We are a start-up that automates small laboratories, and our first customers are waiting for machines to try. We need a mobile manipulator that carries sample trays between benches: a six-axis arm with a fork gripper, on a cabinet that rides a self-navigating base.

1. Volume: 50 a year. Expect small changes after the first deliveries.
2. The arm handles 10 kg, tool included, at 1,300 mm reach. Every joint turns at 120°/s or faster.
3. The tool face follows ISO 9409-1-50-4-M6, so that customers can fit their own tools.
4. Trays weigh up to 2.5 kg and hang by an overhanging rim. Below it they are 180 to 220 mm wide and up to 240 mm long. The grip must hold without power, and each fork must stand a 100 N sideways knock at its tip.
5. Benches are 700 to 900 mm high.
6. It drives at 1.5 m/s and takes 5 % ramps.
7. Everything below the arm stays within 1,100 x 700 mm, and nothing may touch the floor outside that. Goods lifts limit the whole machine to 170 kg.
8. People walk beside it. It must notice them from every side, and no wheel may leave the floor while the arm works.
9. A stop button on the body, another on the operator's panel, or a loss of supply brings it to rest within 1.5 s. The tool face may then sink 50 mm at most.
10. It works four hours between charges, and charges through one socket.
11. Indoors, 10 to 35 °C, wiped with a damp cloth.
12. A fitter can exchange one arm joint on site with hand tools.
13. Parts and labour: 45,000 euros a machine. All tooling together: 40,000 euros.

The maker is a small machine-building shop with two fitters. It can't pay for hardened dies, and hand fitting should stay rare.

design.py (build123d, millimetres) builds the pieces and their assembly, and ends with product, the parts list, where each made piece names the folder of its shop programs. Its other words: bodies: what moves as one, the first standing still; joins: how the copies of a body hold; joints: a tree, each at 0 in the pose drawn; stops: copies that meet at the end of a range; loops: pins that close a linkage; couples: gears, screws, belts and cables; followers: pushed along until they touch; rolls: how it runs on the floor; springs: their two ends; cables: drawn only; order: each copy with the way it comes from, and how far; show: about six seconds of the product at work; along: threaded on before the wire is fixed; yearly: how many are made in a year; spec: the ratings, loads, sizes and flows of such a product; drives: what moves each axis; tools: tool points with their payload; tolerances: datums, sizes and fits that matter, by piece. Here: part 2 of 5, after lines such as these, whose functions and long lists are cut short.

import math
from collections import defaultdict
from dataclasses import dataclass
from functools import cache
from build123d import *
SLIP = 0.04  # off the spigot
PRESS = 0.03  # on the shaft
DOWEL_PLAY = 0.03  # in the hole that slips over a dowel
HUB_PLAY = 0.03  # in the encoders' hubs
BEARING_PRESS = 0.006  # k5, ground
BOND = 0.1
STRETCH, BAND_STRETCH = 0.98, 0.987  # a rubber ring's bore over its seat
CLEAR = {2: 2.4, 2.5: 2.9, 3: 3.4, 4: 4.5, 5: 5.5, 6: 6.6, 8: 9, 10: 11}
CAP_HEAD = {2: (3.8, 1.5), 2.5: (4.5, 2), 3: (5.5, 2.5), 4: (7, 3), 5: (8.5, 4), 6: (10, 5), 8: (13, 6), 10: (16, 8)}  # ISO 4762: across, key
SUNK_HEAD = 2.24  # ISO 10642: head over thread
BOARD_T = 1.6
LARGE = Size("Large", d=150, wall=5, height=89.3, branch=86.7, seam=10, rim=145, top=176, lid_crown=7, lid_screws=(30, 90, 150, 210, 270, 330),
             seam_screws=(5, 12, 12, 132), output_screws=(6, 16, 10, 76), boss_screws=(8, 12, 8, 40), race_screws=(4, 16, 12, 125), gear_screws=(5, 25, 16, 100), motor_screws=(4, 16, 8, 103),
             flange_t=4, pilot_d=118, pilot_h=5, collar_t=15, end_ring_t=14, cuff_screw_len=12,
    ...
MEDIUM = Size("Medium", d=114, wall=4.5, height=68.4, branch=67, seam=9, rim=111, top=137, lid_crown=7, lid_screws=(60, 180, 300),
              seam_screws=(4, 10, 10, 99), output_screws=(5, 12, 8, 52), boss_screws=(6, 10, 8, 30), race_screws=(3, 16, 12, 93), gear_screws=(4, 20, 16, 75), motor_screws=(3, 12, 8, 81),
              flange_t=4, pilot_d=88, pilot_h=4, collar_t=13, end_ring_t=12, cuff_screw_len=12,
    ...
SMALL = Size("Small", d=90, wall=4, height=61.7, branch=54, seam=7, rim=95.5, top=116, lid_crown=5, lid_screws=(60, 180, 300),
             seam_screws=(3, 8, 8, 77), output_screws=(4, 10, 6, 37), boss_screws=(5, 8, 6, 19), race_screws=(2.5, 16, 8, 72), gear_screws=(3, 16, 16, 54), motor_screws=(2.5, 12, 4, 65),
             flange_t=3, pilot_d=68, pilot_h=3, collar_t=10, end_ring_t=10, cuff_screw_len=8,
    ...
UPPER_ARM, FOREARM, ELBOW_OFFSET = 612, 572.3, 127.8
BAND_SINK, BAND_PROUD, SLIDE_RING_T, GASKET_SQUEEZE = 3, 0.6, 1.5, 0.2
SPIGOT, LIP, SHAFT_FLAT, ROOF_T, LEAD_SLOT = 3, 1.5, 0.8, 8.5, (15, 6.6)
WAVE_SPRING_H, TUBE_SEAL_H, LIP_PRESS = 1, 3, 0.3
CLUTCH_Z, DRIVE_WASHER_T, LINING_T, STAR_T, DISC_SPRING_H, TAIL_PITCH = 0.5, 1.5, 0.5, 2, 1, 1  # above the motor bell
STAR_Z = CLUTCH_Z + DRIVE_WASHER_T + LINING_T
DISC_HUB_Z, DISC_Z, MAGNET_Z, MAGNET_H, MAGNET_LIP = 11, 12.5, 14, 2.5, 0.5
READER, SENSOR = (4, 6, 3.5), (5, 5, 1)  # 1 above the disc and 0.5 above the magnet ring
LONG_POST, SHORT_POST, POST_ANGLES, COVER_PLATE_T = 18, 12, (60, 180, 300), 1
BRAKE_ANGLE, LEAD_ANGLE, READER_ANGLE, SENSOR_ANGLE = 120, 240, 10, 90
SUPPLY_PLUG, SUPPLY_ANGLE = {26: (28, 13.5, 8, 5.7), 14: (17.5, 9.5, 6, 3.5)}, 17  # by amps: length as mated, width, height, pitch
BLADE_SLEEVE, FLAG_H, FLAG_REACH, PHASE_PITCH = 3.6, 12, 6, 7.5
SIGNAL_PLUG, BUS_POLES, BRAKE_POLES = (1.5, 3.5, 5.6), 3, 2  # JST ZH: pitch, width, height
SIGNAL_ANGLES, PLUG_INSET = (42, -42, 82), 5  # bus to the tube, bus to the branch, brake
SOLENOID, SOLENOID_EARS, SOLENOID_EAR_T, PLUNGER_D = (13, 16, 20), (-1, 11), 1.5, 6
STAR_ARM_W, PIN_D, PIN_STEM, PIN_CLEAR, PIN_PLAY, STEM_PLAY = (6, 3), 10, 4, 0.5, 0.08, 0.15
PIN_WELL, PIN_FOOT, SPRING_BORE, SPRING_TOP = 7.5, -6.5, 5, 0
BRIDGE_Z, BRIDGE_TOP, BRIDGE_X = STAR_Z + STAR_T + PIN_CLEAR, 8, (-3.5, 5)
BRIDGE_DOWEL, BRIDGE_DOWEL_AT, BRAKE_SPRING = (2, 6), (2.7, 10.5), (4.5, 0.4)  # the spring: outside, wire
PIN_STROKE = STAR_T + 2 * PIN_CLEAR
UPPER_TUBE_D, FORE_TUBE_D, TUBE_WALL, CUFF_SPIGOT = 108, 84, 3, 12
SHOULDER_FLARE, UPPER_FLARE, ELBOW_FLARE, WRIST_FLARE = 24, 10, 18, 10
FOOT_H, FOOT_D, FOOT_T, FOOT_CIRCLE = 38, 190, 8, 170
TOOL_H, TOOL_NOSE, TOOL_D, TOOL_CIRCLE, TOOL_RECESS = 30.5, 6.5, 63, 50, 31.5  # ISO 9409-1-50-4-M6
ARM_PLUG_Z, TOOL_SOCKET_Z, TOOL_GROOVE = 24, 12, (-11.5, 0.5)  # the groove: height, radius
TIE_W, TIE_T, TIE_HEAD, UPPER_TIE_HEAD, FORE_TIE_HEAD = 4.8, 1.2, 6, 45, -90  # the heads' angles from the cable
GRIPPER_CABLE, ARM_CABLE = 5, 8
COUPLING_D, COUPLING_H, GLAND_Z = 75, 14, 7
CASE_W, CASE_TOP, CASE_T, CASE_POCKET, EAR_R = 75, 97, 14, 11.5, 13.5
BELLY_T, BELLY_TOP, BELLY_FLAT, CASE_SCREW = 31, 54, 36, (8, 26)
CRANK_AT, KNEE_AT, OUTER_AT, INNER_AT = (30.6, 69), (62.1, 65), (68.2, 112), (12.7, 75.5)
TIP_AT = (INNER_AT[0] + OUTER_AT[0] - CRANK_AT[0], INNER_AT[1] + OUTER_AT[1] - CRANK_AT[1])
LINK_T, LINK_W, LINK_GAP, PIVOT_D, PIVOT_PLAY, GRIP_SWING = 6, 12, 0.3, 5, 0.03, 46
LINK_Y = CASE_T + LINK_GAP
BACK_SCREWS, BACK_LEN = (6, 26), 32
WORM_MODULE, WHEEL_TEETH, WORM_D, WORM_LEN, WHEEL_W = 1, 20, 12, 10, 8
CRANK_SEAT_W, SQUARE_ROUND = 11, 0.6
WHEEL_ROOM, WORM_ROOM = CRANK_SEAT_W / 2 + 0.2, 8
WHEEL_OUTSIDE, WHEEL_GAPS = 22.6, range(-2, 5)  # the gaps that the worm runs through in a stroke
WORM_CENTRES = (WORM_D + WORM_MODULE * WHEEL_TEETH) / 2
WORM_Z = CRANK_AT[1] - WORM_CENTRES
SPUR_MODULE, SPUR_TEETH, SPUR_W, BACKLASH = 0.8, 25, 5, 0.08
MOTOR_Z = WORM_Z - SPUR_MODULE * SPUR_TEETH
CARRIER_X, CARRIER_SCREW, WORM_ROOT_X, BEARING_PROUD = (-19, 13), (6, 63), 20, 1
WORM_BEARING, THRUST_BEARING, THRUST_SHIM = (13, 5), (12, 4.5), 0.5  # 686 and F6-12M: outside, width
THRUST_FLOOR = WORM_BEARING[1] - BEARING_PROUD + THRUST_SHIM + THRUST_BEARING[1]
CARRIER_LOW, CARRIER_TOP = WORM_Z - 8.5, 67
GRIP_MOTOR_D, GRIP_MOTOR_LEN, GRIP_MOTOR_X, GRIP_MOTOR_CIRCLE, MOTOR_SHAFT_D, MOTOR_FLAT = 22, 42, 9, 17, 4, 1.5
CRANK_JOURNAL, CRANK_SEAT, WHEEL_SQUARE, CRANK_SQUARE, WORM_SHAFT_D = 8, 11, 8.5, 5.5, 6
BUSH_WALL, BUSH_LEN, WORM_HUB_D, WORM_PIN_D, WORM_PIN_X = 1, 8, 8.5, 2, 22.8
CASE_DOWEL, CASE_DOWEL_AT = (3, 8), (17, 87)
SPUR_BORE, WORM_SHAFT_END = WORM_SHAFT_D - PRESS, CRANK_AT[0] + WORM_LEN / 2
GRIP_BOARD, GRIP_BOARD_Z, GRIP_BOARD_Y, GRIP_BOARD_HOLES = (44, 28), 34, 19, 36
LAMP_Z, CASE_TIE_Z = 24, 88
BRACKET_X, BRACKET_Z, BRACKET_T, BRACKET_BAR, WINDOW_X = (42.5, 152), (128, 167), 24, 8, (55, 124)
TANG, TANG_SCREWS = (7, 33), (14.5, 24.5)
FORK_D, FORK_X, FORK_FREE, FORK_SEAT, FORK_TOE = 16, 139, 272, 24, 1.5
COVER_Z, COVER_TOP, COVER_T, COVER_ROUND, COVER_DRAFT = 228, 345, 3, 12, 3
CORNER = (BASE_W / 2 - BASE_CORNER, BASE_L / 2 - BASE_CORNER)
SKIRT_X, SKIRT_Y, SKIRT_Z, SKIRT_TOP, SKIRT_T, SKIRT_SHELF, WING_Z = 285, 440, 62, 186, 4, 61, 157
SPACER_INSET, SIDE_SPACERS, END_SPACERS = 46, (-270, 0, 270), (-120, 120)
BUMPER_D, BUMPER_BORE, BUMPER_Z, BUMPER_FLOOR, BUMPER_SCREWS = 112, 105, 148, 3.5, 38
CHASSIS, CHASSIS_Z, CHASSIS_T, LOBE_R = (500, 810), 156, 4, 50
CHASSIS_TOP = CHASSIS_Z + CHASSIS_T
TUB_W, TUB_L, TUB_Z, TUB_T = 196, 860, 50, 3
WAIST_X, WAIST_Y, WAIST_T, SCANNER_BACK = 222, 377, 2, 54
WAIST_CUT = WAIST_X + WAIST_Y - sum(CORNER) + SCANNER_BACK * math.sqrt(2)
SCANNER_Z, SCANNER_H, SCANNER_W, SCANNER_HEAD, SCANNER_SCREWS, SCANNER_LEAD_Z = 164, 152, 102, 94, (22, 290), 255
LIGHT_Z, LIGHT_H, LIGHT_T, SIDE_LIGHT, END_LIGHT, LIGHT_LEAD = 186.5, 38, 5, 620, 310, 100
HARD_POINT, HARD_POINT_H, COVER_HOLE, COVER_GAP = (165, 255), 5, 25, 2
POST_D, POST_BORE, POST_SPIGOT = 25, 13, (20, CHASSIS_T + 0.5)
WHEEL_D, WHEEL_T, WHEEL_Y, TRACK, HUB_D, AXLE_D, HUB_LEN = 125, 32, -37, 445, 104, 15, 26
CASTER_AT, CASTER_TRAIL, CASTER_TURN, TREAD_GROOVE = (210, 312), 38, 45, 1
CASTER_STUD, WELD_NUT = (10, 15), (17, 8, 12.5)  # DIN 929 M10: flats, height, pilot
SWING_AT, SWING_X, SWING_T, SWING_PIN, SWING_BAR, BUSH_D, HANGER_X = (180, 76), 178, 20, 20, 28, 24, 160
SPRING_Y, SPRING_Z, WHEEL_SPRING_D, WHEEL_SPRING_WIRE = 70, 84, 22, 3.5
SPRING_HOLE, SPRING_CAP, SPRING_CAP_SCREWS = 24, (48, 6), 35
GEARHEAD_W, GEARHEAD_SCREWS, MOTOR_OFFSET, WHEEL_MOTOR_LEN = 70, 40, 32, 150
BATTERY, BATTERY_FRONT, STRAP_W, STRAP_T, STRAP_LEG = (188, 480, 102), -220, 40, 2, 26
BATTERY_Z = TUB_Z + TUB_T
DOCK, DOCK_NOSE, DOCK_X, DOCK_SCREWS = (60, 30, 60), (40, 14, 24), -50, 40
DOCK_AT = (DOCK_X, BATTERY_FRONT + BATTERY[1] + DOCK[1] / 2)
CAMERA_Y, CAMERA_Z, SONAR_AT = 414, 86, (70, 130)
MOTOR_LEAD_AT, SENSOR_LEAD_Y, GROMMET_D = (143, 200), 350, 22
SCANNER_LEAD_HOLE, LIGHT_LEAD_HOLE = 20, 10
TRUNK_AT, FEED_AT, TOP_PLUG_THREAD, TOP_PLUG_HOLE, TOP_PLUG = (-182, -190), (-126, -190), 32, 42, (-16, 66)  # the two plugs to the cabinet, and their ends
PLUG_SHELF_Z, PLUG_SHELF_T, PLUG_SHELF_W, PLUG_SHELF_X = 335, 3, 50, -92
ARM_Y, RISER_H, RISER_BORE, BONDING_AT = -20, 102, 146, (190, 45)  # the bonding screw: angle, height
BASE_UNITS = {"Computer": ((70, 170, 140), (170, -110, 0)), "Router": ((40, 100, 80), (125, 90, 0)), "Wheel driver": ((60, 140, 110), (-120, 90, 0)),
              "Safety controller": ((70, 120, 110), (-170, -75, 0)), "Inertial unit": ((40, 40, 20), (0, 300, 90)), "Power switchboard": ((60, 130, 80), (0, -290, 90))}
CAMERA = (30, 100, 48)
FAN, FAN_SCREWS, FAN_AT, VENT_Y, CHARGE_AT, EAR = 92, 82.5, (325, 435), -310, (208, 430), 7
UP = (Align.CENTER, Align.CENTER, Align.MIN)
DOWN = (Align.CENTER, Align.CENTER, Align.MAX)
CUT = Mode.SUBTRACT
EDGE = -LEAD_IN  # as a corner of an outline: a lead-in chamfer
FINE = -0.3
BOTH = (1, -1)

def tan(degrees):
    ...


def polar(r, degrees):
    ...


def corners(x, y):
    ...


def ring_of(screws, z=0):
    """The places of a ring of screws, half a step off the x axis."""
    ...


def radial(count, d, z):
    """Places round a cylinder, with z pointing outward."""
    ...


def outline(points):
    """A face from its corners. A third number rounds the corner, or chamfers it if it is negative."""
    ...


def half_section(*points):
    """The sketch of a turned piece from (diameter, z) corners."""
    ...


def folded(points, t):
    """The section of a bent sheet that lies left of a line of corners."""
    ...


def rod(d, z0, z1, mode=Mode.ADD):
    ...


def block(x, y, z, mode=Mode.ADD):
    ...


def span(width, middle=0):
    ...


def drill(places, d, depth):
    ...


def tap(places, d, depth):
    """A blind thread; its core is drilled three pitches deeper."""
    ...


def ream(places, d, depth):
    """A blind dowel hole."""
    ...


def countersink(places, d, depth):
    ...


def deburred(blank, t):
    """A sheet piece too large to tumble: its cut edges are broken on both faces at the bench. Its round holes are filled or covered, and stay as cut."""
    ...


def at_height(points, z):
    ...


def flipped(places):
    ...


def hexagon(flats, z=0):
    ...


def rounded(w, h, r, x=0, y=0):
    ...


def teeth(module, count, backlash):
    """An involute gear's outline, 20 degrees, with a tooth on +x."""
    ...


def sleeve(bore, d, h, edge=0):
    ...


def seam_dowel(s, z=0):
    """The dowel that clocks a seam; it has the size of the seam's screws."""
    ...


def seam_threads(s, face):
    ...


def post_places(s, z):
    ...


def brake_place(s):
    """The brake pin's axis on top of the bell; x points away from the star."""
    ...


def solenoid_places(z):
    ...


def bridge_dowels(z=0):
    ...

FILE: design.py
def make_brake_star(s):
    """Clamped between two linings (friction 0.35), it slips at 3.3, 1.5 or 0.55 N m: the joint's peak torque, and under the reducer's.

    At full speed the gap between two arms lies over the pin for 4.7 ms or more."""
    root, tip = STAR_ARM_W
    arm = outline([(0, -root / 2), (s.lining_d / 2 - 2, -root / 2), (s.star_r - 0.1, -tip / 2, 0.5), (s.star_r - 0.1, tip / 2, 0.5), (s.lining_d / 2 - 2, root / 2), (0, root / 2)])
    with BuildPart() as part:
        with BuildSketch() as star:
            Circle(s.lining_d / 2)
            with PolarLocations(0, s.star_arms, start_angle=BRAKE_ANGLE + 180 / s.star_arms):
                add(arm)
            fillet([v for v in star.vertices() if abs(math.hypot(v.X, v.Y) - s.lining_d / 2) < 0.01], 2)
            Circle(s.tail_d / 2 + 0.1, mode=CUT)
        extrude(amount=STAR_T)
    return part.part


def make_drive_washer(s):
    """Keyed to the flat of the rotor shaft; one lies behind each lining."""
    with BuildPart() as part:
        rod(s.lining_d, 0, DRIVE_WASHER_T)
        rod(s.tail_d + 0.2, 0, DRIVE_WASHER_T, CUT)
        block((s.tail_d / 2 - SHAFT_FLAT + 0.1, s.tail_d / 2 + 1), span(0.6 * s.tail_d), (0, DRIVE_WASHER_T))
    return part.part


def make_brake_lining(s):
    return sleeve(s.tail_d + 0.3, s.lining_d, LINING_T)


def make_disc_spring(s):
    # The brake nut sets its force, and so the slip torque; drawn as the ring that it fills
    return sleeve(s.tail_d + 0.3, s.spring_d, DISC_SPRING_H)


def make_encoder_disc(s):
    """Its hub sits on a shoulder of the rotor shaft."""
    bore, hub = s.disc_bore, s.disc_bore + 7
    with BuildPart() as part:
        revolve(half_section((bore, DISC_HUB_Z), (hub, DISC_HUB_Z), (hub, DISC_Z), (s.disc_d, DISC_Z), (s.disc_d, DISC_Z + 1), (bore, DISC_Z + 1)), Axis.Z)
    return part.part


def make_magnet_ring(s):
    """The lip of its steel hub sits on the cable tube's end."""
    bore, lip = s.tube_d - BOND + HUB_PLAY, MAGNET_H - MAGNET_LIP
    with BuildPart() as part:
        revolve(half_section((bore, 0), (s.tube_d + 8, 0), (s.tube_d + 8, MAGNET_H), (s.tube_bore, MAGNET_H), (s.tube_bore, lip), (bore, lip)), Axis.Z)
    return part.part


def reader_place(s):
    return Rot(0, 0, READER_ANGLE) * Pos(s.disc_d / 2 - 1.5, 0)


def sensor_place(s):
    return Rot(0, 0, SENSOR_ANGLE) * Pos(s.tube_d / 2 + 3, 0)


def make_encoder_reader():
    with BuildPart() as part:
        Box(*READER, align=DOWN)
    return part.part


def make_angle_sensor():
    with BuildPart() as part:
        Box(*SENSOR, align=DOWN)
    return part.part


def make_brake_bridge():
    """Guides the brake pin's stem above the star, stops its stroke and carries the solenoid. Two dowels keep its bore over the bell's."""
    width, middle, ear = BRIDGE_X[1] - BRIDGE_X[0], sum(BRIDGE_X) / 2, SOLENOID_EARS[1]
    with BuildPart() as part:
        extrude(Pos(0, 0, BRIDGE_Z) * rounded(width, 2 * ear + 6, 2.5, middle), BRIDGE_TOP - BRIDGE_Z)
        for side in BOTH:
            extrude(rounded(width, 6, 2.5, middle, side * ear), BRIDGE_Z)
        drill(solenoid_places(BRIDGE_TOP), CLEAR[3], BRIDGE_TOP)
        drill(bridge_dowels(BRIDGE_TOP), BRIDGE_DOWEL[0] + DOWEL_PLAY, BRIDGE_TOP)
        rod(PIN_STEM, 0, BRIDGE_TOP, CUT)
    return part.part


def make_brake_solenoid():
    """72 ohm. 48 V for 0.1 s give 1250 ampere-turns, and 3 N across the open 3 mm; then a quarter duty holds it with 2 W."""
    length, width, high = SOLENOID
    with BuildPart() as part:
        extrude(rounded(7, 2 * SOLENOID_EARS[1] + 7, 2, x=SOLENOID_EARS[0]), SOLENOID_EAR_T)
        block(span(length), span(width), (0, high))
        drill(solenoid_places(SOLENOID_EAR_T), CLEAR[3], SOLENOID_EAR_T)
        rod(PIN_STEM + 0.6, 0, PIN_STROKE, CUT)
        rod(PLUNGER_D / 2 + 0.1, 0, high, CUT)
        rod(PLUNGER_D + 0.1, 6, high - 1, CUT)
    return part.part


def make_brake_plunger():
    """Drawn pulled in. With the lid off, a finger on its tail frees the brake."""
    with BuildPart() as part:
        rod(PLUNGER_D / 2, -PIN_CLEAR, SOLENOID[2] + 1)
        rod(PLUNGER_D, 6, SOLENOID[2] - 1 - PIN_STROKE)
    return part.part


def make_brake_pin():
    """Guided below the star in the bell and above it in the bridge. Drawn pushed down: its spring lifts the thick part between the star's arms.

    The shoulder is left square, so that no arm wedges it down."""
    body, stem, shoulder, top = PIN_D - PIN_PLAY, PIN_STEM - STEM_PLAY, STAR_Z - PIN_CLEAR, BRIDGE_TOP - PIN_CLEAR
    with BuildPart() as part:
        revolve(half_section((0, SPRING_TOP), (SPRING_BORE, SPRING_TOP), (SPRING_BORE, PIN_FOOT), (body, PIN_FOOT, FINE), (body, shoulder), (stem, shoulder), (stem, top, FINE), (0, top)), Axis.Z)
    return part.part


def make_brake_spring():
    """Pushes with 2.6 N as drawn, and with 1.2 N when the pin is in the star. It lifts pin and plunger through the star's thickness in 3.8 ms."""
    outside, wire = BRAKE_SPRING
    return sleeve(outside - 2 * wire, outside, PIN_WELL + SPRING_TOP)


def solenoid_window(s):
    return Pos(0, 0, -s.bell_top) * brake_place(s) * rounded(SOLENOID[0] + 1.5, SOLENOID[1] + 1.5, 1)


def supply_places(s):
    """Two plugs side by side. The leads of the first leave toward the cable tube and those of the second toward the branch, along its x, with 48 V at -y."""
    (length, width, *_), turn = SUPPLY_PLUG[s.plug_amps], Rot(0, 0, SUPPLY_ANGLE)
    return [turn * Pos(s.board_r - 1.5, 0) * Rot(0, 0, 180), turn * Pos(s.board_r - 6.5 - length, -width - 1)]


def phase_place(s):
    return Rot(0, 0, LEAD_ANGLE) * Pos(s.board_r - FLAG_REACH, 0)


def signal_places(s):
    return [Rot(0, 0, angle) * Pos(s.board_r - PLUG_INSET, 0) * Rot(0, 0, -90) for angle in SIGNAL_ANGLES]


def make_supply_plug(amps):
    # A keyed, latching plug in its right-angle header; its contacts pass the cable tube on their leads, and then snap in. Drawn mated
    length, width, high, _ = SUPPLY_PLUG[amps]
    with BuildPart() as part:
        block((0, length / 2), span(width), (0, high))
        extrude(Plane.YZ * outline([(1 - width / 2, 1, -1.5), (width / 2 - 1, 1), (width / 2 - 1, high - 1), (1 - width / 2, high - 1)]), length)  # one corner is the key
        block(span(length / 3, length / 2), span(3), (high - 1, high + 1.5))  # latch
    return part.part


def make_motor_plug(blade):
    # Three tabs in a coded shroud, under a flag plug that fits one way only. Drawn mated
    width = 2 * PHASE_PITCH + BLADE_SLEEVE
    with BuildPart() as part:
        block(span(blade + 3), span(width + 1.5), (0, FLAG_H - BLADE_SLEEVE))
        block((-blade / 2 - 1, FLAG_REACH), span(width), (FLAG_H - BLADE_SLEEVE, FLAG_H))
        block((0, blade / 2 + 2.5), span(1.5, PHASE_PITCH / 2), (2, FLAG_H))  # key
    return part.part


def make_signal_plug(poles):
    # A keyed plug in its header; the bus plug is too wide for the brake's header. Drawn mated
    pitch, width, high = SIGNAL_PLUG
    with BuildPart() as part:
        block(span(pitch * (poles + 1)), span(width), (0, high - 1))
        block(span(pitch * (poles + 1)), span(width - 1), (high - 1, high))
    return part.part


def make_drive_board(s):
    with BuildPart() as part:
        rod(2 * s.board_r, 0, BOARD_T)
        rod(s.tube_bore + 1, 0, BOARD_T, CUT)
        drill(post_places(s, BOARD_T), 3.2, BOARD_T)
        extrude(solenoid_window(s), BOARD_T, mode=CUT)
    return part.part


def make_cover_plate(s):
    with BuildPart() as part:
        with BuildSketch() as plate:
            Circle(s.board_r - 4)
            with PolarLocations(1.45 * s.board_r, len(POST_ANGLES)):  # bays for the plugs
                Circle(s.board_r, mode=CUT)
            fillet(plate.vertices(), 2)
            Circle(s.tube_bore / 2 + 4, mode=CUT)
        extrude(amount=COVER_PLATE_T)
        drill(post_places(s, COVER_PLATE_T), CLEAR[3], COVER_PLATE_T)
    return part.part


def make_slide_ring(s):
    # Slit once, so that it comes out of the seam; drawn closed
    return sleeve(s.d - BAND_SINK - 2 * SLIDE_RING_T, s.d - BAND_SINK, s.seam - s.flange_t - 0.2)


def make_seam_band(s):
    """It grips the output flange and the slide ring; its lip bridges the seam and wipes the housing's machined end."""
    bore, d, back = STRETCH * (s.d - BAND_SINK), s.d + BAND_PROUD, s.seam - 0.7
    with BuildPart() as part:
        revolve(half_section((bore, 0), (d, 0, 0.5), (d, back, 0.5), (s.d - 2.4, back), (s.d - 0.6, s.seam + LIP_PRESS), (s.d - 1.4, s.seam + LIP_PRESS), (s.d - 3.8, back), (bore, back)), Axis.Z)
    return part.part


# ================================================================ arm: tubes, foot and tool flange
def end_ring_d(s):
    return s.d - s.seam_screws[0] - 4 + (s is MEDIUM)


def cuff_screws(s, d=None):
    """Radial screws between the seam screws, sunk flush under the cuff's band. The elbow has none where the other link passes."""
    return radial(s.seam_screws[2], d or s.d - 1.6, s.end_ring_t / 2)[s is MEDIUM:]


def make_end_ring(s):
    """Screwed to a housing's branch; a tube's cuff slides over it"""
    thread = s.seam_screws[0]
    d, pilot, bore, notch = end_ring_d(s) - s.play, s.pilot_d - s.play, s.pilot_d - 6, CAP_HEAD[thread][0] + 1.5
    with BuildPart() as part:
        revolve(half_section((bore, -s.pilot_h), (pilot, -s.pilot_h, EDGE), (pilot, 0), (d, 0), (d, s.end_ring_t, EDGE), (bore, s.end_ring_t, EDGE)), Axis.Z)
        with BuildSketch(Plane.XY.offset(s.flange_t)):
            with Locations(*[place * Pos(notch / 2, 0) for place in ring_of(s.seam_screws)]):
                SlotCenterToCenter(notch, notch)
        extrude(amount=s.end_ring_t, mode=CUT)
        drill(ring_of(s.seam_screws, s.flange_t), CLEAR[thread], s.flange_t)
        drill(seam_dowel(s, s.end_ring_t), thread + DOWEL_PLAY, s.end_ring_t)
        drill(cuff_screws(s, d), thread, (d - bore) / 2 + 1)
    return part.part


def cuff_length(s, flare):
    return s.end_ring_t + 3 + flare


def cuff(s, tube_d, flare):
    """A tube's end: a skirt over the end ring, a flare, and a spigot that is welded into the tube. Both cuffs are drilled in one jig after welding."""
    skirt, top, spigot = s.end_ring_t + 3, cuff_length(s, flare), tube_d - 2 * TUBE_WALL - 0.3
    bore = spigot - 5.7
    with BuildPart() as part:
        revolve(half_section((end_ring_d(s), 0, EDGE), (s.d - 1, 0), (s.d - 1, skirt, 2), (tube_d, top - 5, 6), (tube_d, top), (spigot, top), (spigot, top + CUFF_SPIGOT, -1),
                             (bore, top + CUFF_SPIGOT), (bore, top - 7), (end_ring_d(s), s.end_ring_t)), Axis.Z)
        countersink(cuff_screws(s), s.seam_screws[0], 6)
        with Locations(*cuff_screws(s)):
            Cone(SUNK_HEAD * s.seam_screws[0] / 2, SUNK_HEAD * s.seam_screws[0] / 2 + 1, 1, align=UP, mode=CUT)
    return part.part


def make_shoulder_cuff():
    return cuff(LARGE, UPPER_TUBE_D, SHOULDER_FLARE)


def make_upper_cuff():
    return cuff(MEDIUM, UPPER_TUBE_D, UPPER_FLARE)


def make_elbow_cuff():
    return cuff(MEDIUM, FORE_TUBE_D, ELBOW_FLARE)


def make_wrist_cuff():
    return cuff(SMALL, FORE_TUBE_D, WRIST_FLARE)


UPPER_TUBE_L = UPPER_ARM - LARGE.branch - MEDIUM.branch - cuff_length(LARGE, SHOULDER_FLARE) - cuff_length(MEDIUM, UPPER_FLARE)
FORE_TUBE_L = FOREARM - MEDIUM.branch - SMALL.branch - cuff_length(MEDIUM, ELBOW_FLARE) - cuff_length(SMALL, WRIST_FLARE)


def make_upper_tube():
    return sleeve(UPPER_TUBE_D - 2 * TUBE_WALL, UPPER_TUBE_D, UPPER_TUBE_L)


def make_forearm_tube():
    return sleeve(FORE_TUBE_D - 2 * TUBE_WALL, FORE_TUBE_D, FORE_TUBE_L)


def make_cuff_band(s):
    return sleeve(BAND_STRETCH * (s.d - 1), s.d + 2.4, s.end_ring_t - 1, 0.5)


def tie_loop(d, grow):
    """The way of a taut band round a tube and the cable that lies on it at +x."""
    big, small, between = d / 2 + grow, GRIPPER_CABLE / 2 + grow, (d + GRIPPER_CABLE) / 2
    angle = math.degrees(math.acos((big - small) / between))
    tube, lead = [polar(big, a) for a in (angle, 180, -angle)], [Vector(between, 0) + polar(small, a) for a in (-angle, 0, angle)]
    return Face(Wire([Edge.make_three_point_arc(*tube), Edge.make_line(tube[2], lead[0]), Edge.make_three_point_arc(*lead), Edge.make_line(lead[2], tube[0])]))


def cable_tie(d, head_angle):
    """A band that straps the gripper's cable to a tube, with its head and the cut end of its tail."""
    with BuildPart() as part:
        extrude(tie_loop(d, TIE_T), TIE_W)
        with Locations(Rot(0, 0, head_angle)):
            block((d / 2, d / 2 + TIE_HEAD), span(TIE_HEAD + 2), span(TIE_W + 3, TIE_W / 2))
            block((d / 2, d / 2 + TIE_HEAD + 4), span(TIE_T), (0, TIE_W))
        extrude(tie_loop(d, 0), TIE_W, mode=CUT)
    return part.part


def make_upper_tie():
    return cable_tie(UPPER_TUBE_D, UPPER_TIE_HEAD)


def make_forearm_tie():
    return cable_tie(FORE_TUBE_D, FORE_TIE_HEAD)


FOOT_SCREWS, RISER_SCREWS, TOOL_SCREWS = (8, 25, 4, FOOT_CIRCLE), (8, 30, 6, FOOT_CIRCLE), (6, 16, 4, TOOL_CIRCLE)
FOOT_DOWELS = [(0, side * FOOT_CIRCLE / 2) for side in BOTH]
ARM_PLUG = Pos(-LARGE.d / 2, 0, ARM_PLUG_Z) * Rot(0, -90, 0)
BONDING_SCREW = Rot(0, 0, BONDING_AT[0]) * Pos(FOOT_D / 2, 0, BONDING_AT[1]) * Rot(0, 90, 0)
TOOL_SOCKET = Pos(0, SMALL.d / 2, TOOL_SOCKET_Z - TOOL_H) * Rot(-90, 0, 0)


def make_foot():
    s = LARGE
    with BuildPart() as part:
        revolve(half_section((s.pilot_d, 0), (FOOT_D, 0, EDGE), (FOOT_D, FOOT_T, -1), (s.d, FOOT_T, 2), (s.d, FOOT_H), (s.pilot_d, FOOT_H, EDGE)), Axis.Z)
        seam_threads(s, Pos(0, 0, FOOT_H))
        drill(ring_of(FOOT_SCREWS, FOOT_T), 8.5, FOOT_T)
        drill(at_height(FOOT_DOWELS, FOOT_T), 8 + PIVOT_PLAY, FOOT_T)
        drill([ARM_PLUG], 16, (s.d - s.pilot_d) / 2 + 2)  # M16 x 1.5
    return part.part


def make_arm_connector():
    with BuildPart() as part:
        revolve(half_section((0, -10), (16, -10), (16, 0), (26, 0), (26, 20), (30, 20), (30, 40, -2), (22, 44), (20, 68), (24, 68), (24, 100, -2), (0, 100)), Axis.Z)
    return part.part


def make_arm_plug():
    with BuildPart() as part:
        revolve(half_section((23.4, -12), (28, -12), (28, 14, -2), (20, 18), (13, 42), (0, 42), (0, 0), (23.4, 0)), Axis.Z)
    return part.part


def make_riser():
    with BuildPart() as part:
        revolve(half_section((RISER_BORE, 0), (FOOT_D, 0, EDGE), (FOOT_D, RISER_H, EDGE), (RISER_BORE, RISER_H)), Axis.Z)
        tap(ring_of(FOOT_SCREWS, RISER_H) + flipped(ring_of(RISER_SCREWS)), 8, 21)
        ream(at_height(FOOT_DOWELS, RISER_H), 8, 12)
        tap([BONDING_SCREW], 5, 12)
    return part.part


def make_tool_flange():
    """Its origin is the tool face."""
    s, floor = SMALL, TOOL_H - TOOL_SOCKET_Z - 6
    with BuildPart() as part:
        revolve(half_section((0, -floor), (s.pilot_d, -floor), (s.pilot_d, -TOOL_H, EDGE), (s.d, -TOOL_H), (s.d, -TOOL_NOSE, -2.5), (TOOL_D, -TOOL_NOSE), (TOOL_D, 0, EDGE),
                             (TOOL_RECESS, 0, EDGE), (TOOL_RECESS, -6), (0, -6)), Axis.Z)
        with Locations(Pos(0, 0, TOOL_GROOVE[0])):
            Torus(s.d / 2, TOOL_GROOVE[1], mode=CUT)
        seam_threads(s, Pos(0, 0, -TOOL_H) * Rot(180, 0, 0))
        drill(ring_of(TOOL_SCREWS), 6, floor)
        ream([Pos(TOOL_CIRCLE / 2, 0)], 6, 6)
        drill([TOOL_SOCKET], 8, (s.d - s.pilot_d) / 2 + 1)  # M8 x 1
    return part.part


def make_tool_socket():
    with BuildPart() as part:
        revolve(half_section((0, -9), (8, -9), (8, 0), (10, 0), (10, 2), (8, 2), (8, 8), (6, 8), (6, 4), (0, 4)), Axis.Z)
    return part.part


# ================================================================ gripper: flat pieces lie in the fingers' plane, y along the tool axis
def coupling_dowels():
    return [Pos(0, side * CASE_SCREW[1], COUPLING_H) for side in BOTH]


def case_dowels():
    return flipped(at_height(mirrored([CASE_DOWEL_AT]), 0))


GRIPPER_GLAND = Pos(-COUPLING_D / 2, 0, GLAND_Z) * Rot(0, -90, 0)
CASE_FOOT_DOWEL = Pos(0, COUPLING_H, CASE_SCREW[1]) * Rot(90, 0, 0)


def make_coupling():
    pilot = TOOL_RECESS - SLIP
    with BuildPart() as part:
        revolve(half_section((0, -3), (pilot, -3, EDGE), (pilot, 0), (COUPLING_D, 0, EDGE), (COUPLING_D, COUPLING_H, EDGE), (34, COUPLING_H), (34, 3), (0, 3)), Axis.Z)
        drill(ring_of(TOOL_SCREWS, COUPLING_H), 11, 7)
        drill(ring_of(TOOL_SCREWS, COUPLING_H), CLEAR[6], COUPLING_H)
        drill([Pos(TOOL_CIRCLE / 2, 0, COUPLING_H)], 6 + PIVOT_PLAY, COUPLING_H)
        drill(at_height(corners(*CASE_SCREW), COUPLING_H), 4, COUPLING_H)
        ream(coupling_dowels(), CASE_DOWEL[0], CASE_DOWEL[1] / 2)
        drill([GRIPPER_GLAND], 7, 23)
        drill([GRIPPER_GLAND], 8, 9)  # M8 x 1
    return part.part


def make_cable_sleeve():
    """A gland whose cap squeezes the cable, and runs out in a bend sleeve."""
    with BuildPart() as part:
        revolve(half_section((0, -7), (8, -7, FINE), (8, 0), (9.5, 0), (9.5, 9), (7, 24), (0, 24)), Axis.Z)
        extrude(hexagon(10), 3)
        rod(GRIPPER_CABLE, -7, 24, CUT)
    return part.part


def mirrored(points):
    return [*points, *((-p[0], *p[1:]) for p in reversed(points))]


def case_outline():
    half, ear = CASE_W / 2, CRANK_AT[0] + EAR_R + 1.5
    return outline(mirrored([(half, COUPLING_H), (half, BELLY_TOP + 2.5, 6), (ear, CRANK_AT[1] - 3, 12), (ear - 4, CRANK_AT[1] + 10, 12), (22, CASE_TOP, 8)]))


def belly_outline():
    return outline(mirrored([(CASE_W / 2, 0), (CASE_W / 2, CASE_T, 20), (BELLY_FLAT / 2 + 6, BELLY_T, 20)]))


def case_half():
    """Pockets for the motor, the worm shaft and the two worm wheels; a deeper one for the board"""
    side, spur = CRANK_AT[0] + WORM_LEN / 2 + 0.4, CARRIER_X[1] + SPUR_W + 3
    with BuildPart() as part:
        extrude(case_outline(), CASE_T)
        block(span(CASE_W + 2), (COUPLING_H, BELLY_TOP), (0, CASE_T), CUT)
        extrude(Plane.XZ.offset(-COUPLING_H) * belly_outline(), BELLY_TOP - COUPLING_H, dir=(0, 1, 0))
        extrude(outline(mirrored([(34, 18, 3), (34, 46, 3), (spur, 46), (spur, CARRIER_TOP + 1, 3)])), CASE_POCKET, mode=CUT)
        extrude(rounded(2 * side, 21, 3, y=WORM_Z), WORM_ROOM, mode=CUT)
        extrude(rounded(GRIP_BOARD[0] + 3, GRIP_BOARD[1] + 3, 3, y=GRIP_BOARD_Z), GRIP_BOARD_Y, mode=CUT)
        with Locations(*at_height(mirrored([CRANK_AT]), 0)):
            rod(WHEEL_OUTSIDE + 0.9, 0, WHEEL_ROOM, CUT)
            rod(CRANK_JOURNAL + 2 * BUSH_WALL, 0, CASE_T, CUT)
        drill(at_height(mirrored([INNER_AT]), CASE_T), PIVOT_D + 2 * BUSH_WALL, CASE_T)
        ream([CASE_FOOT_DOWEL], CASE_DOWEL[0] + DOWEL_PLAY, CASE_DOWEL[1] / 2 + 0.5)
        block(span(12), (COUPLING_H, 20), (0, WHEEL_ROOM), CUT)  # cable
        countersink(at_height(mirrored([CARRIER_SCREW]), CASE_T), 3, CASE_T)
        drill([Pos(x * CASE_SCREW[0], BELLY_TOP, CASE_SCREW[1]) * Rot(-90, 0, 0) for x in BOTH], CLEAR[4], BELLY_TOP)
    return part.part

def make_front_case():
    half = case_half()
    with BuildPart() as part:
        add(half)
        countersink([Pos(0, CASE_TIE_Z, CASE_T)], 3, CASE_T)
        ream(case_dowels(), CASE_DOWEL[0] + DOWEL_PLAY, CASE_DOWEL[1] / 2 + 0.5)
        drill([Pos(0, LAMP_Z, BELLY_T)], 6, BELLY_T)  # M6 x 0.5
    return part.part


def make_rear_case():
    half = case_half()
    with BuildPart() as part:
        add(half)
        drill([Pos(0, CASE_TIE_Z, CASE_T)], 3, CASE_T)
        ream(case_dowels(), CASE_DOWEL[0], CASE_DOWEL[1] / 2)
        x, y, ledge = GRIP_BOARD[0] / 2, GRIP_BOARD[1] / 2, GRIP_BOARD_HOLES / 2 - 3.3
        under = mirrored([(x, -y, 3), (x, -3.3, 3), (ledge, -3.3, 3), (ledge, 3.3, 3), (x, 3.3, 3), (x, y, 3)])  # the board lies on two ledges
        extrude(Pos(0, GRIP_BOARD_Z) * outline(under), GRIP_BOARD_Y + 2.5, mode=CUT)
        tap(flipped(at_height(mirrored([(GRIP_BOARD_HOLES / 2, GRIP_BOARD_Z)]), GRIP_BOARD_Y)), 3, 5.5)
    return part.part


def make_gripper_board():
    with BuildPart() as part:
        extrude(rounded(*GRIP_BOARD, 2), BOARD_T)
        drill(at_height(mirrored([(GRIP_BOARD_HOLES / 2, 0)]), BOARD_T), 3.2, BOARD_T)
    return part.part


def make_gripper_lamp():
    with BuildPart() as part:
        revolve(half_section((0, -11), (6, -11, FINE), (6, 0), (9, 0), (9, 2, 1.5), (0, 2)), Axis.Z)
    return part.part


def motor_screw_places():
    return [Pos(CARRIER_X[1], MOTOR_Z + y, z) * Rot(0, 90, 0) for y, z in (polar(GRIP_MOTOR_CIRCLE / 2, a) for a in (0, 120, 240))]


def bearing_mouths():
    return [Pos(x, WORM_Z) * Rot(0, side * 90, 0) for x, side in zip(CARRIER_X[::-1], BOTH)]


def make_drive_carrier():
    left, right = CARRIER_X
    with BuildPart() as part:
        extrude(outline([(GRIP_MOTOR_X, MOTOR_Z - 12), (right, MOTOR_Z - 12), (right, CARRIER_TOP), (left, CARRIER_TOP), (left, CARRIER_LOW), (GRIP_MOTOR_X, CARRIER_LOW)]), CASE_POCKET, both=True)
        drill(bearing_mouths()[:1], WORM_SHAFT_D + 1, right - left)
        drill(bearing_mouths(), WORM_BEARING[0] - 0.2, THRUST_FLOOR)  # a thrust bearing lies on each floor
        drill(bearing_mouths(), *WORM_BEARING)
        drill([Pos(right, MOTOR_Z) * Rot(0, 90, 0)], 8, right - GRIP_MOTOR_X)
        countersink(motor_screw_places(), 3, right - GRIP_MOTOR_X)
        drill(at_height(mirrored([CARRIER_SCREW]), CASE_POCKET), 3, 2 * CASE_POCKET)
    return part.part


def make_worm_bearing_inner():
    with BuildPart() as part:
        revolve(half_section((WORM_SHAFT_D, 0, FINE), (8.2, 0), (8.2, WORM_BEARING[1]), (WORM_SHAFT_D, WORM_BEARING[1], FINE)), Axis.Z)
    return part.part


def make_worm_bearing_outer():
    """It floats in its seat, and so takes no thrust."""
    return sleeve(8.3, *WORM_BEARING, FINE)


def make_thrust_shim():
    return sleeve(WORM_SHAFT_D + 0.1, 8, THRUST_SHIM)


def make_thrust_race():
    """The washer that turns with the shaft, with the balls and their cage."""
    return sleeve(WORM_SHAFT_D + SLIP, THRUST_BEARING[0] - 0.2, THRUST_BEARING[1] - 1.5)


def make_thrust_seat():
    return sleeve(WORM_SHAFT_D + 0.2, THRUST_BEARING[0], 1.5)


def make_bush(journal):
    """Bronze, lined with PTFE; drawn with the bore that it has in its seat."""
    return sleeve(journal + PIVOT_PLAY, journal + 2 * BUSH_WALL + PRESS, BUSH_LEN, FINE)


def make_gripper_motor():
    with BuildPart() as part:
        revolve(half_section((0, -GRIP_MOTOR_LEN), (GRIP_MOTOR_D, -GRIP_MOTOR_LEN, -1), (GRIP_MOTOR_D, 0, -1), (8 - SLIP, 0), (8 - SLIP, 2, FINE), (4.05, 2), (4.05, -10), (0, -10)), Axis.Z)
        drill(at_height([polar(GRIP_MOTOR_CIRCLE / 2, a) for a in (90, 210, 330)], 0), 3, 6)
    return part.part


def make_gripper_motor_shaft():
    with BuildPart() as part:
        rod(MOTOR_SHAFT_D, -10, 11)
        block((MOTOR_FLAT, MOTOR_SHAFT_D), span(MOTOR_SHAFT_D), (10 - SPUR_W, 11), CUT)
    return part.part


def spur(bore, flat=None):
    with BuildPart() as part:
        extrude(teeth(SPUR_MODULE, SPUR_TEETH, BACKLASH), SPUR_W)
        rod(8, -1, 0)
        rod(bore, -1, SPUR_W, CUT)
        if flat:
            block((flat, bore / 2 + 0.5), span(bore), (-1, SPUR_W))
    return part.part


def make_pinion():
    return spur(MOTOR_SHAFT_D + SLIP, MOTOR_FLAT + SLIP / 2)


def make_spur_gear():
    return spur(SPUR_BORE)


def across_shaft(z, d):
    """The mouth of a cross pin's hole. The pins time both worms to each other."""
    return Pos(d / 2, 0, z) * Rot(0, 90, 0)


def make_worm_pin():
    return sleeve(WORM_PIN_D - 0.8, WORM_PIN_D + SLIP, 8, -0.2)


def make_worm_shaft():
    d, end = WORM_SHAFT_D + BEARING_PRESS, WORM_SHAFT_END
    with BuildPart() as part:
        revolve(half_section((0, -end), (d, -end, FINE), (d, end, FINE), (0, end)), Axis.Z)
        drill([across_shaft(side * WORM_PIN_X, d) for side in BOTH], WORM_PIN_D, d)
    return part.part


def worm_gap(r):
    """Half the width of the worm's groove."""
    return math.pi * WORM_MODULE / 4 + BACKLASH + (r - WORM_D / 2) * tan(20)


def worm_blank(stock=0):
    hub, d, bore = WORM_ROOT_X - CRANK_AT[0], WORM_D + 2 * WORM_MODULE, WORM_SHAFT_D + PIVOT_PLAY - stock
    with BuildPart() as blank:
        revolve(half_section((bore, hub), (WORM_HUB_D, hub), (WORM_HUB_D, -WORM_LEN / 2), (d, -WORM_LEN / 2), (d, WORM_LEN / 2), (bore, WORM_LEN / 2)), Axis.Z)
    return blank.part


def worm(left_hand):
    """One start, self-locking. A groove crosses +x at z = 0."""
    blank, lead, tip, root = worm_blank(), math.pi * WORM_MODULE, WORM_D / 2 + 1.3 * WORM_MODULE, WORM_D / 2 - 1.25 * WORM_MODULE
    groove = Plane.XZ * outline([(root, -worm_gap(root)), (tip, -worm_gap(tip)), (tip, worm_gap(tip)), (root, worm_gap(root))])
    turn = Solid.sweep(groove, Wire([Edge.make_helix(lead, lead, WORM_D / 2, lefthand=left_hand)]), is_frenet=True)
    with BuildPart() as part:
        add(blank)
        for k in range(-3, 3):
            add(Pos(0, 0, k * lead) * turn, mode=CUT)
        drill([across_shaft(WORM_PIN_X - CRANK_AT[0], WORM_HUB_D)], WORM_PIN_D, WORM_HUB_D)
    return part.part


def make_right_worm():
    return worm(False)


def make_left_worm():
    return worm(True)


def worm_wheel_blank():
    """Its throat wraps the worm's root."""
    with BuildPart() as blank:
        Cylinder(WHEEL_OUTSIDE / 2, WHEEL_W)
        Torus(WORM_CENTRES, WORM_D / 2 - WORM_MODULE, mode=CUT)
        Cylinder(WHEEL_SQUARE / 2, WHEEL_W, mode=CUT)
    return blank.part


def wheel_flank(hand, side, z, h):
    """The point of the wheel that the worm's flank touches, h above the worm's axis in the plane z; the gap looks along -y."""
    r, pitch_r, into = math.hypot(h, z), WORM_MODULE * WHEEL_TEETH / 2, h - WORM_D / 2
    along = side * (math.pi * WORM_MODULE / 4 + BACKLASH / 2 - (r - WORM_D / 2) * tan(20)) + hand * WORM_MODULE / 2 * math.atan2(z, h)
    touch = into / (side * tan(20) * h / r + hand * WORM_MODULE / 2 * z / r ** 2)  # here the flank's normal meets the pitch point
    return Vector(touch, into - pitch_r, z).rotate(Axis.Z, math.degrees((along - touch) / pitch_r))


def wheel_gap(hand, z):
    """A section of the room between two teeth: the envelope of the worm's thread, over a straight root."""
    root, foot = (math.sqrt((WORM_D / 2 + share * WORM_MODULE) ** 2 - z ** 2) for share in (1.25, 0.75))
    tip = WORM_CENTRES - WHEEL_OUTSIDE / 2
    right, left = ([wheel_flank(hand, side, z, h) for h in (foot, (foot + tip) / 2, tip)] for side in BOTH)
    floor = [Vector(flank[0].X, root - WORM_CENTRES, z) for flank in (left, right)]
    return Face(Wire([Edge.make_three_point_arc(*right), Edge.make_line(right[2], left[2]), Edge.make_three_point_arc(*left[::-1]),
                      Edge.make_line(left[0], floor[0]), Edge.make_line(*floor), Edge.make_line(floor[1], right[0])]))


def gap_turns():
    return [-(k + 0.5) * 360 / WHEEL_TEETH for k in WHEEL_GAPS]


def worm_wheel(hand):
    """A throated bronze wheel, toothed over a sector. Its teeth touch the hardened worm along lines: 3.5 N m give 330 MPa, and a knock's 5.7 N m 421, where CuSn12Ni2 endures 520."""
    # The hobber cuts no throat, so each gap is milled, with a root as wide as the cutter, and run in with its worm
    blank = worm_wheel_blank()
    with BuildPart() as gap:
        loft([wheel_gap(hand, k * (WHEEL_W + 0.4) / 6) for k in range(-3, 4)])
    with BuildPart() as part:
        add(blank)
        with Locations(*[Rot(0, 0, turn) for turn in gap_turns()]):
            add(gap.part, mode=CUT)
        extrude(rounded(WHEEL_SQUARE, WHEEL_SQUARE, SQUARE_ROUND), WHEEL_W, both=True, mode=CUT)
    return part.part


def make_right_worm_wheel():
    return worm_wheel(1)


def make_left_worm_wheel():
    return worm_wheel(-1)


def crank_shaft_blank():
    end, journal, half = LINK_Y + LINK_T, CRANK_JOURNAL - 0.02, CRANK_SEAT_W / 2
    with BuildPart() as blank:
        revolve(half_section((0, -end), (journal, -end, FINE), (journal, -half), (CRANK_SEAT, -half, FINE), (CRANK_SEAT, half, FINE), (journal, half), (journal, end, FINE), (0, end)), Axis.Z)
    return blank.part


def make_crank_shaft():
    """Its three squares lie in line, and so time the links to the wheel's teeth; the middle one ends in a shoulder."""
    blank, end = crank_shaft_blank(), LINK_Y + LINK_T
    with BuildPart() as part:
        add(blank)
        with PolarLocations(0, 4):
            for z in ((LINK_Y, end), (-end, -LINK_Y)):
                block(((CRANK_SQUARE - SLIP) / 2, CRANK_SEAT), span(CRANK_SEAT), z, CUT)
            block(((WHEEL_SQUARE - BOND) / 2, CRANK_SEAT), span(CRANK_SEAT), (-WHEEL_W / 2, CRANK_SEAT_W), CUT)
    return part.part


def bar_between(a, b, w):
    return Pos((a[0] + b[0]) / 2, (a[1] + b[1]) / 2) * SlotCenterToCenter(math.dist(a, b), w, math.degrees(math.atan2(b[1] - a[1], b[0] - a[0])), mode=Mode.PRIVATE)


OUTER_LINE = Pos(*KNEE_AT) * Rot(0, 0, math.degrees(math.atan2(OUTER_AT[1] - KNEE_AT[1], OUTER_AT[0] - KNEE_AT[0])))


def make_outer_link():
    # Crank and outer link are one: with forks the finger only pinches in parallel
    with BuildPart() as part:
        with BuildSketch() as link:
            add([bar_between(CRANK_AT, KNEE_AT, LINK_W), bar_between(KNEE_AT, OUTER_AT, LINK_W)])
            fillet(link.vertices().sort_by_distance((KNEE_AT[0] - LINK_W / 2, KNEE_AT[1] + LINK_W / 2))[0], 7)
            with Locations(CRANK_AT):
                Rectangle(CRANK_SQUARE, CRANK_SQUARE, mode=CUT)
        extrude(amount=LINK_T)
        drill([Pos(*OUTER_AT, LINK_T)], PIVOT_D - PRESS, LINK_T)
        drill([OUTER_LINE * Pos(x, 0, LINK_T) for x in BACK_SCREWS], CLEAR[4], LINK_T)
    return part.part


def make_finger_back():
    with BuildPart() as part:
        extrude(rounded(BACK_LEN, LINK_W, 2, x=sum(BACK_SCREWS) / 2), LINK_Y, both=True)
        drill([Pos(x, 0, LINK_Y) for x in BACK_SCREWS], 4, 2 * LINK_Y)
    return part.part


INNER_LINE = Pos(*INNER_AT) * Rot(0, 0, math.degrees(math.atan2(TIP_AT[1] - INNER_AT[1], TIP_AT[0] - INNER_AT[0])))


def make_inner_link():
    length = math.dist(INNER_AT, TIP_AT)
    with BuildPart() as part:
        with BuildSketch():
            add(bar_between((0, 0), (length, 0), LINK_W))
        extrude(amount=LINK_T)
        drill(at_height([(0, 0), (length, 0)], LINK_T), PIVOT_D - PRESS, LINK_T)
    return part.part


def tang_places():
    return [Pos(BRACKET_X[0], BRACKET_Z[0] + y) * Rot(0, -90, 0) for y in TANG_SCREWS]


def make_fingertip():
    """It reaches up into the bracket's inner post."""
    (x0, _), (top, _) = BRACKET_X, BRACKET_Z
    with BuildPart() as part:
        extrude(outline([(x0, TIP_AT[1] - 4, 5), (OUTER_AT[0] + 6, OUTER_AT[1] - 9, 5), (OUTER_AT[0] + 6, OUTER_AT[1] + 4, 5), (WINDOW_X[0] + 2, top), (x0 + TANG[0], top, 3.5),
                         (x0 + TANG[0], top + TANG[1], -2.5), (x0, top + TANG[1])]), CASE_T, both=True)
        drill(at_height([TIP_AT, OUTER_AT], CASE_T), PIVOT_D + 2 * BUSH_WALL, 2 * CASE_T)
        countersink(tang_places(), 4, TANG[0])
    return part.part


FORK_SEAT_PLACE = Pos(FORK_X, BRACKET_Z[1]) * Rot(0, 0, FORK_TOE) * Rot(-90, 0, 0) * Pos(0, 0, -FORK_SEAT)


def make_fork_bracket():
    (x0, x1), (low, top), bar = BRACKET_X, BRACKET_Z, BRACKET_BAR
    with BuildPart() as part:
        extrude(outline([(x0 + TANG[0], low, -3), (x1, low), (x1, low + bar - 2), (x1 - 2, low + bar, 4), (x1 - 2, top - bar, 4), (x1, top - bar + 2), (x1, top), (x0, top),
                         (x0, low + TANG[1] + 0.5), (x0 + TANG[0], low + TANG[1] + 0.5, 3.5)]), BRACKET_T / 2, both=True)
        extrude(rounded(WINDOW_X[1] - WINDOW_X[0], top - low - 2 * bar, 4, sum(WINDOW_X) / 2, (low + top) / 2), BRACKET_T, both=True, mode=CUT)
        drill(tang_places(), 4, WINDOW_X[0] - x0 + 1)
        with Locations(FORK_SEAT_PLACE):
            rod(FORK_D, 0, FORK_SEAT + 1, CUT)
            rod(CLEAR[6], -8, 0, CUT)
            rod(11, -FORK_SEAT, -8, CUT)
    return part.part


def make_fork():
    with BuildPart() as part:
        revolve(half_section((0, 0), (FORK_D - 0.06, 0, EDGE), (FORK_D - 0.06, FORK_SEAT + 1), (FORK_D, FORK_SEAT + 2), (FORK_D, FORK_SEAT + FORK_FREE, -2), (0, FORK_SEAT + FORK_FREE)), Axis.Z)
        tap([Rot(180, 0, 0)], 6, 14)
    return part.part


# ================================================================ base
def bumper_screws():
    """In a corner's own frame, where +x and +y point out of the base."""
    return [polar(BUMPER_SCREWS, a) for a in (-45, 135)]


def corner_places():
    return [Pos(x, y) * Rot(0, 0, 90 * k) for k, (x, y) in enumerate(corners(*CORNER))]


def skirt_places():
    """The middle of each skirt's face, which looks toward its own -y, and where its spacers stand."""
    return [(Rot(0, 0, 90 * k) * Pos(0, -(SKIRT_X if k % 2 else SKIRT_Y)), SIDE_SPACERS if k % 2 else END_SPACERS) for k in range(4)]


def ear_places(size, z=2):
    return at_height([(0, side * (size[1] / 2 + EAR)) for side in BOTH], z)


def unit_place(spot, z):
    return Pos(*spot[:2], z) * Rot(0, 0, spot[2])


def chassis_threads():
    spacers = [place * Pos(x, SPACER_INSET, CHASSIS_T) for place, row in skirt_places() for x in row]
    bumpers = [place * p for place in corner_places() for p in at_height(bumper_screws(), CHASSIS_T)]
    return spacers + bumpers + [unit_place(spot, CHASSIS_T) * ear for size, spot in BASE_UNITS.values() for ear in ear_places(size, 0)]


CHASSIS_LEADS, SPRING_SEATS = [*mirrored([MOTOR_LEAD_AT]), (0, SENSOR_LEAD_Y), DOCK_AT], mirrored([(SWING_X + SWING_T / 2, SPRING_Y)])


def spigot_screws(z):
    return [Pos(0, y, z) for y in span(SPRING_CAP_SCREWS)]


def spigot_threads():
    return [Pos(*seat) * place for seat in SPRING_SEATS for place in spigot_screws(CHASSIS_T)]


def chassis_plate_blank():
    with BuildPart() as part:
        with BuildSketch() as plate:
            Rectangle(*CHASSIS)
            with Locations(*corners(*CORNER)):
                Circle(LOBE_R)
            fillet(plate.vertices(), 2)
        extrude(amount=CHASSIS_T)
        drill(at_height(corners(*CASTER_AT), CHASSIS_T), WELD_NUT[2], CHASSIS_T)
        drill(at_height(corners(*HARD_POINT), CHASSIS_T), POST_SPIGOT[0], CHASSIS_T)
        drill(at_height(CHASSIS_LEADS, CHASSIS_T), GROMMET_D, CHASSIS_T)
        drill(at_height(SPRING_SEATS, CHASSIS_T), SPRING_HOLE, CHASSIS_T)
        drill(spigot_threads(), 5, CHASSIS_T)
        drill(chassis_threads(), 4, CHASSIS_T)
    return part.part


def make_chassis_plate():
    return deburred(chassis_plate_blank(), CHASSIS_T)


STRAP_PLACE = Pos(0, BATTERY_FRONT, BATTERY_Z + BATTERY[2] / 2)


def strap_screws(x):
    return [Pos(side * x, -STRAP_LEG / 2 - STRAP_T) * Rot(0, side * 90, 0) for side in BOTH]


def dock_screws():
    return flipped([Pos(x, 0) for x in span(DOCK_SCREWS)])


def battery_tub_blank():
    """Open at both ends: with the console skirt and the strap off, the battery slides out under the cradle."""
    half, high = TUB_W / 2, CHASSIS_Z - TUB_Z
    with BuildPart() as part:
        extrude(Plane.XZ * folded([(-half, high), (-half, 0, 2 * TUB_T), (half, 0, 2 * TUB_T), (half, high)], TUB_T), TUB_L / 2, both=True)
        drill([Pos(half, SWING_AT[0], SWING_AT[1] - TUB_Z) * Rot(0, 90, 0)], SWING_PIN, TUB_W)
        drill([unit_place((0, CAMERA_Y, 90), TUB_T) * ear for ear in ear_places(CAMERA, 0)], 3, TUB_T)
        drill([Pos(0, 0, -TUB_Z) * STRAP_PLACE * place for place in strap_screws(half)] + [Pos(*DOCK_AT) * place for place in dock_screws()], CLEAR[4], TUB_T)
    return part.part


def make_battery_tub():
    return deburred(battery_tub_blank(), TUB_T)


def scanner_screws():
    return [Pos(-SCANNER_BACK, side * SCANNER_SCREWS[0], SCANNER_SCREWS[1]) * Rot(0, -90, 0) for side in BOTH]


SCANNER_PLACE = Pos(CORNER[0], -CORNER[1]) * Rot(0, 0, -45)
SCANNER_LEADS = [SCANNER_PLACE * Pos(-SCANNER_BACK, 0, SCANNER_LEAD_Z) * Rot(0, 90, 0)]
LIGHT_LEADS = [Pos(WAIST_X, LIGHT_LEAD * 2, LIGHT_Z + LIGHT_H / 2) * Rot(0, 90, 0), Pos(LIGHT_LEAD, -WAIST_Y, LIGHT_Z + LIGHT_H / 2) * Rot(90, 0, 0)]


def make_waist_wall():
    """Half of the wall behind the light band; a scanner hangs on one of its corners."""
    x, y, cut, r = WAIST_X, WAIST_Y, WAIST_CUT, 2 * WAIST_T
    with BuildPart() as part:
        extrude(Pos(0, 0, CHASSIS_TOP) * folded([(0.1, -y), (x - cut, -y, r), (x, cut - y, r), (x, y - cut, r), (x - cut, y, r), (0.1, y)], WAIST_T), COVER_TOP - COVER_T - CHASSIS_TOP)
        drill([SCANNER_PLACE * place for place in flipped(scanner_screws())], CLEAR[5], WAIST_T)
        drill(SCANNER_LEADS, SCANNER_LEAD_HOLE, WAIST_T)
        drill(LIGHT_LEADS, LIGHT_LEAD_HOLE, WAIST_T)
    return part.part


def make_wall_grommet(hole):
    """Its collar lies inside; it ends just short of the wall's outer face, which a scanner or a light covers."""
    low = 0.2 - WAIST_T
    with BuildPart() as part:
        revolve(half_section((hole - 4, low), (hole / STRETCH, low, EDGE), (hole / STRETCH, 0), (hole + 4, 0), (hole + 4, 1.5, 1), (hole - 4, 1.5, 1)), Axis.Z)
    return part.part


def make_post():
    """A bolt runs up through it into the cabinet; its head is reached through the wheel arch."""
    high, spigot, low = COVER_TOP - COVER_T - CHASSIS_TOP, POST_SPIGOT[0] - 0.3, -POST_SPIGOT[1]
    with BuildPart() as part:
        revolve(half_section((POST_BORE, low), (spigot, low, EDGE), (spigot, 0), (POST_D, 0), (POST_D, high, EDGE), (POST_BORE, high)), Axis.Z)
    return part.part


def make_washer():
    return sleeve(10.5, 20, 2)


def make_weld_nut():
    flats, high, pilot = WELD_NUT
    with BuildPart() as part:
        extrude(Rot(0, 0, 30) * hexagon(flats), high)
        rod(pilot - 0.1, -1.1, 0)
        rod(CASTER_STUD[0], -1.1, high, CUT)
    return part.part


def make_plug_shelf():
    """It stands on the chassis plate, reaches to the left waist wall, and carries the two sockets for the cabinet"""
    with BuildPart() as part:
        section = folded([(PLUG_SHELF_X, CHASSIS_TOP), (PLUG_SHELF_X, PLUG_SHELF_Z, 2 * PLUG_SHELF_T), (WAIST_T - WAIST_X, PLUG_SHELF_Z)], PLUG_SHELF_T)
        extrude(Plane.XZ * section, PLUG_SHELF_W / 2, both=True)
        drill([Pos(x, 0, PLUG_SHELF_Z) for x, _ in (TRUNK_AT, FEED_AT)], TOP_PLUG_THREAD + 0.4, PLUG_SHELF_T)
    return part.part


def make_top_socket():
    with BuildPart() as part:
        revolve(half_section((0, TOP_PLUG[0]), (TOP_PLUG_THREAD, TOP_PLUG[0], EDGE), (TOP_PLUG_THREAD, 0), (40, 0), (40, 3), (34, 3), (34, 32, EDGE), (28, 32), (28, 12), (0, 12)), Axis.Z)
        block((12, 15), span(3), (12, 30))  # key
    return part.part


def make_top_plug():
    # Its coupling ring is drawn as one with the body
    with BuildPart() as part:
        revolve(half_section((0, 13), (27.8, 13, EDGE), (27.8, 32), (34, 32), (34, 20), (42, 20), (42, 40, -1), (36, 40), (36, 56), (26, TOP_PLUG[1]), (0, TOP_PLUG[1])), Axis.Z)
        block((11.8, 15), span(3.4), (13, 31), CUT)
    return part.part


def make_hard_point():
    """It bears on its post, metal on metal; its rim clears the cover even where forming has not thinned the sheet."""
    with BuildPart() as part:
        revolve(half_section((CLEAR[10], -COVER_T), (COVER_HOLE - 2, -COVER_T, EDGE), (COVER_HOLE - 2, COVER_GAP), (44, COVER_GAP), (44, HARD_POINT_H, EDGE), (CLEAR[10], HARD_POINT_H)), Axis.Z)
    return part.part


def make_cover_pad():
    """Foam, squeezed by a third: it holds the cover down on the waist walls."""
    return sleeve(COVER_HOLE - 1.8, 42, 1.5 * COVER_GAP)


def make_hanger():
    high = CHASSIS_Z - SWING_AT[1]
    with BuildPart() as part:
        extrude(outline([(-24, -24, 12), (24, -24, 12), (28, high), (-28, high)]), CHASSIS_T)
        rod(SWING_BAR + 0.4, 0, CHASSIS_T, CUT)
    return part.part


def make_swing_axle():
    wall, end = TUB_W / 2, SWING_X + SWING_T + 0.2
    with BuildPart() as part:
        revolve(half_section((0, wall - TUB_T), (SWING_PIN - 0.4, wall - TUB_T, EDGE), (SWING_PIN - 0.4, wall), (SWING_BAR, wall), (SWING_BAR, SWING_X - 0.2, EDGE),
                             (SWING_PIN - 0.06, SWING_X - 0.2), (SWING_PIN - 0.06, end, EDGE), (0, end)), Axis.Z)
        tap([Pos(0, 0, end)], 6, 14)
    return part.part


def make_spring_spigot():
    """The spring drops in through the chassis plate. At full droop the two screws catch with it still free, and wind its preload on, or off."""
    (d, t), plug = SPRING_CAP, SPRING_HOLE - 0.5
    with BuildPart() as part:
        revolve(half_section((0, -CHASSIS_T - 8), (13, -CHASSIS_T - 8, -1), (13, -CHASSIS_T), (plug, -CHASSIS_T, EDGE), (plug, 0), (d, 0), (d, t, EDGE), (0, t)), Axis.Z)
        drill(spigot_screws(t), CLEAR[5], t)
    return part.part


def gearhead_screws():
    return [(WHEEL_Y + y, WHEEL_D / 2 + z) for y, z in corners(GEARHEAD_SCREWS / 2, GEARHEAD_SCREWS / 2)]
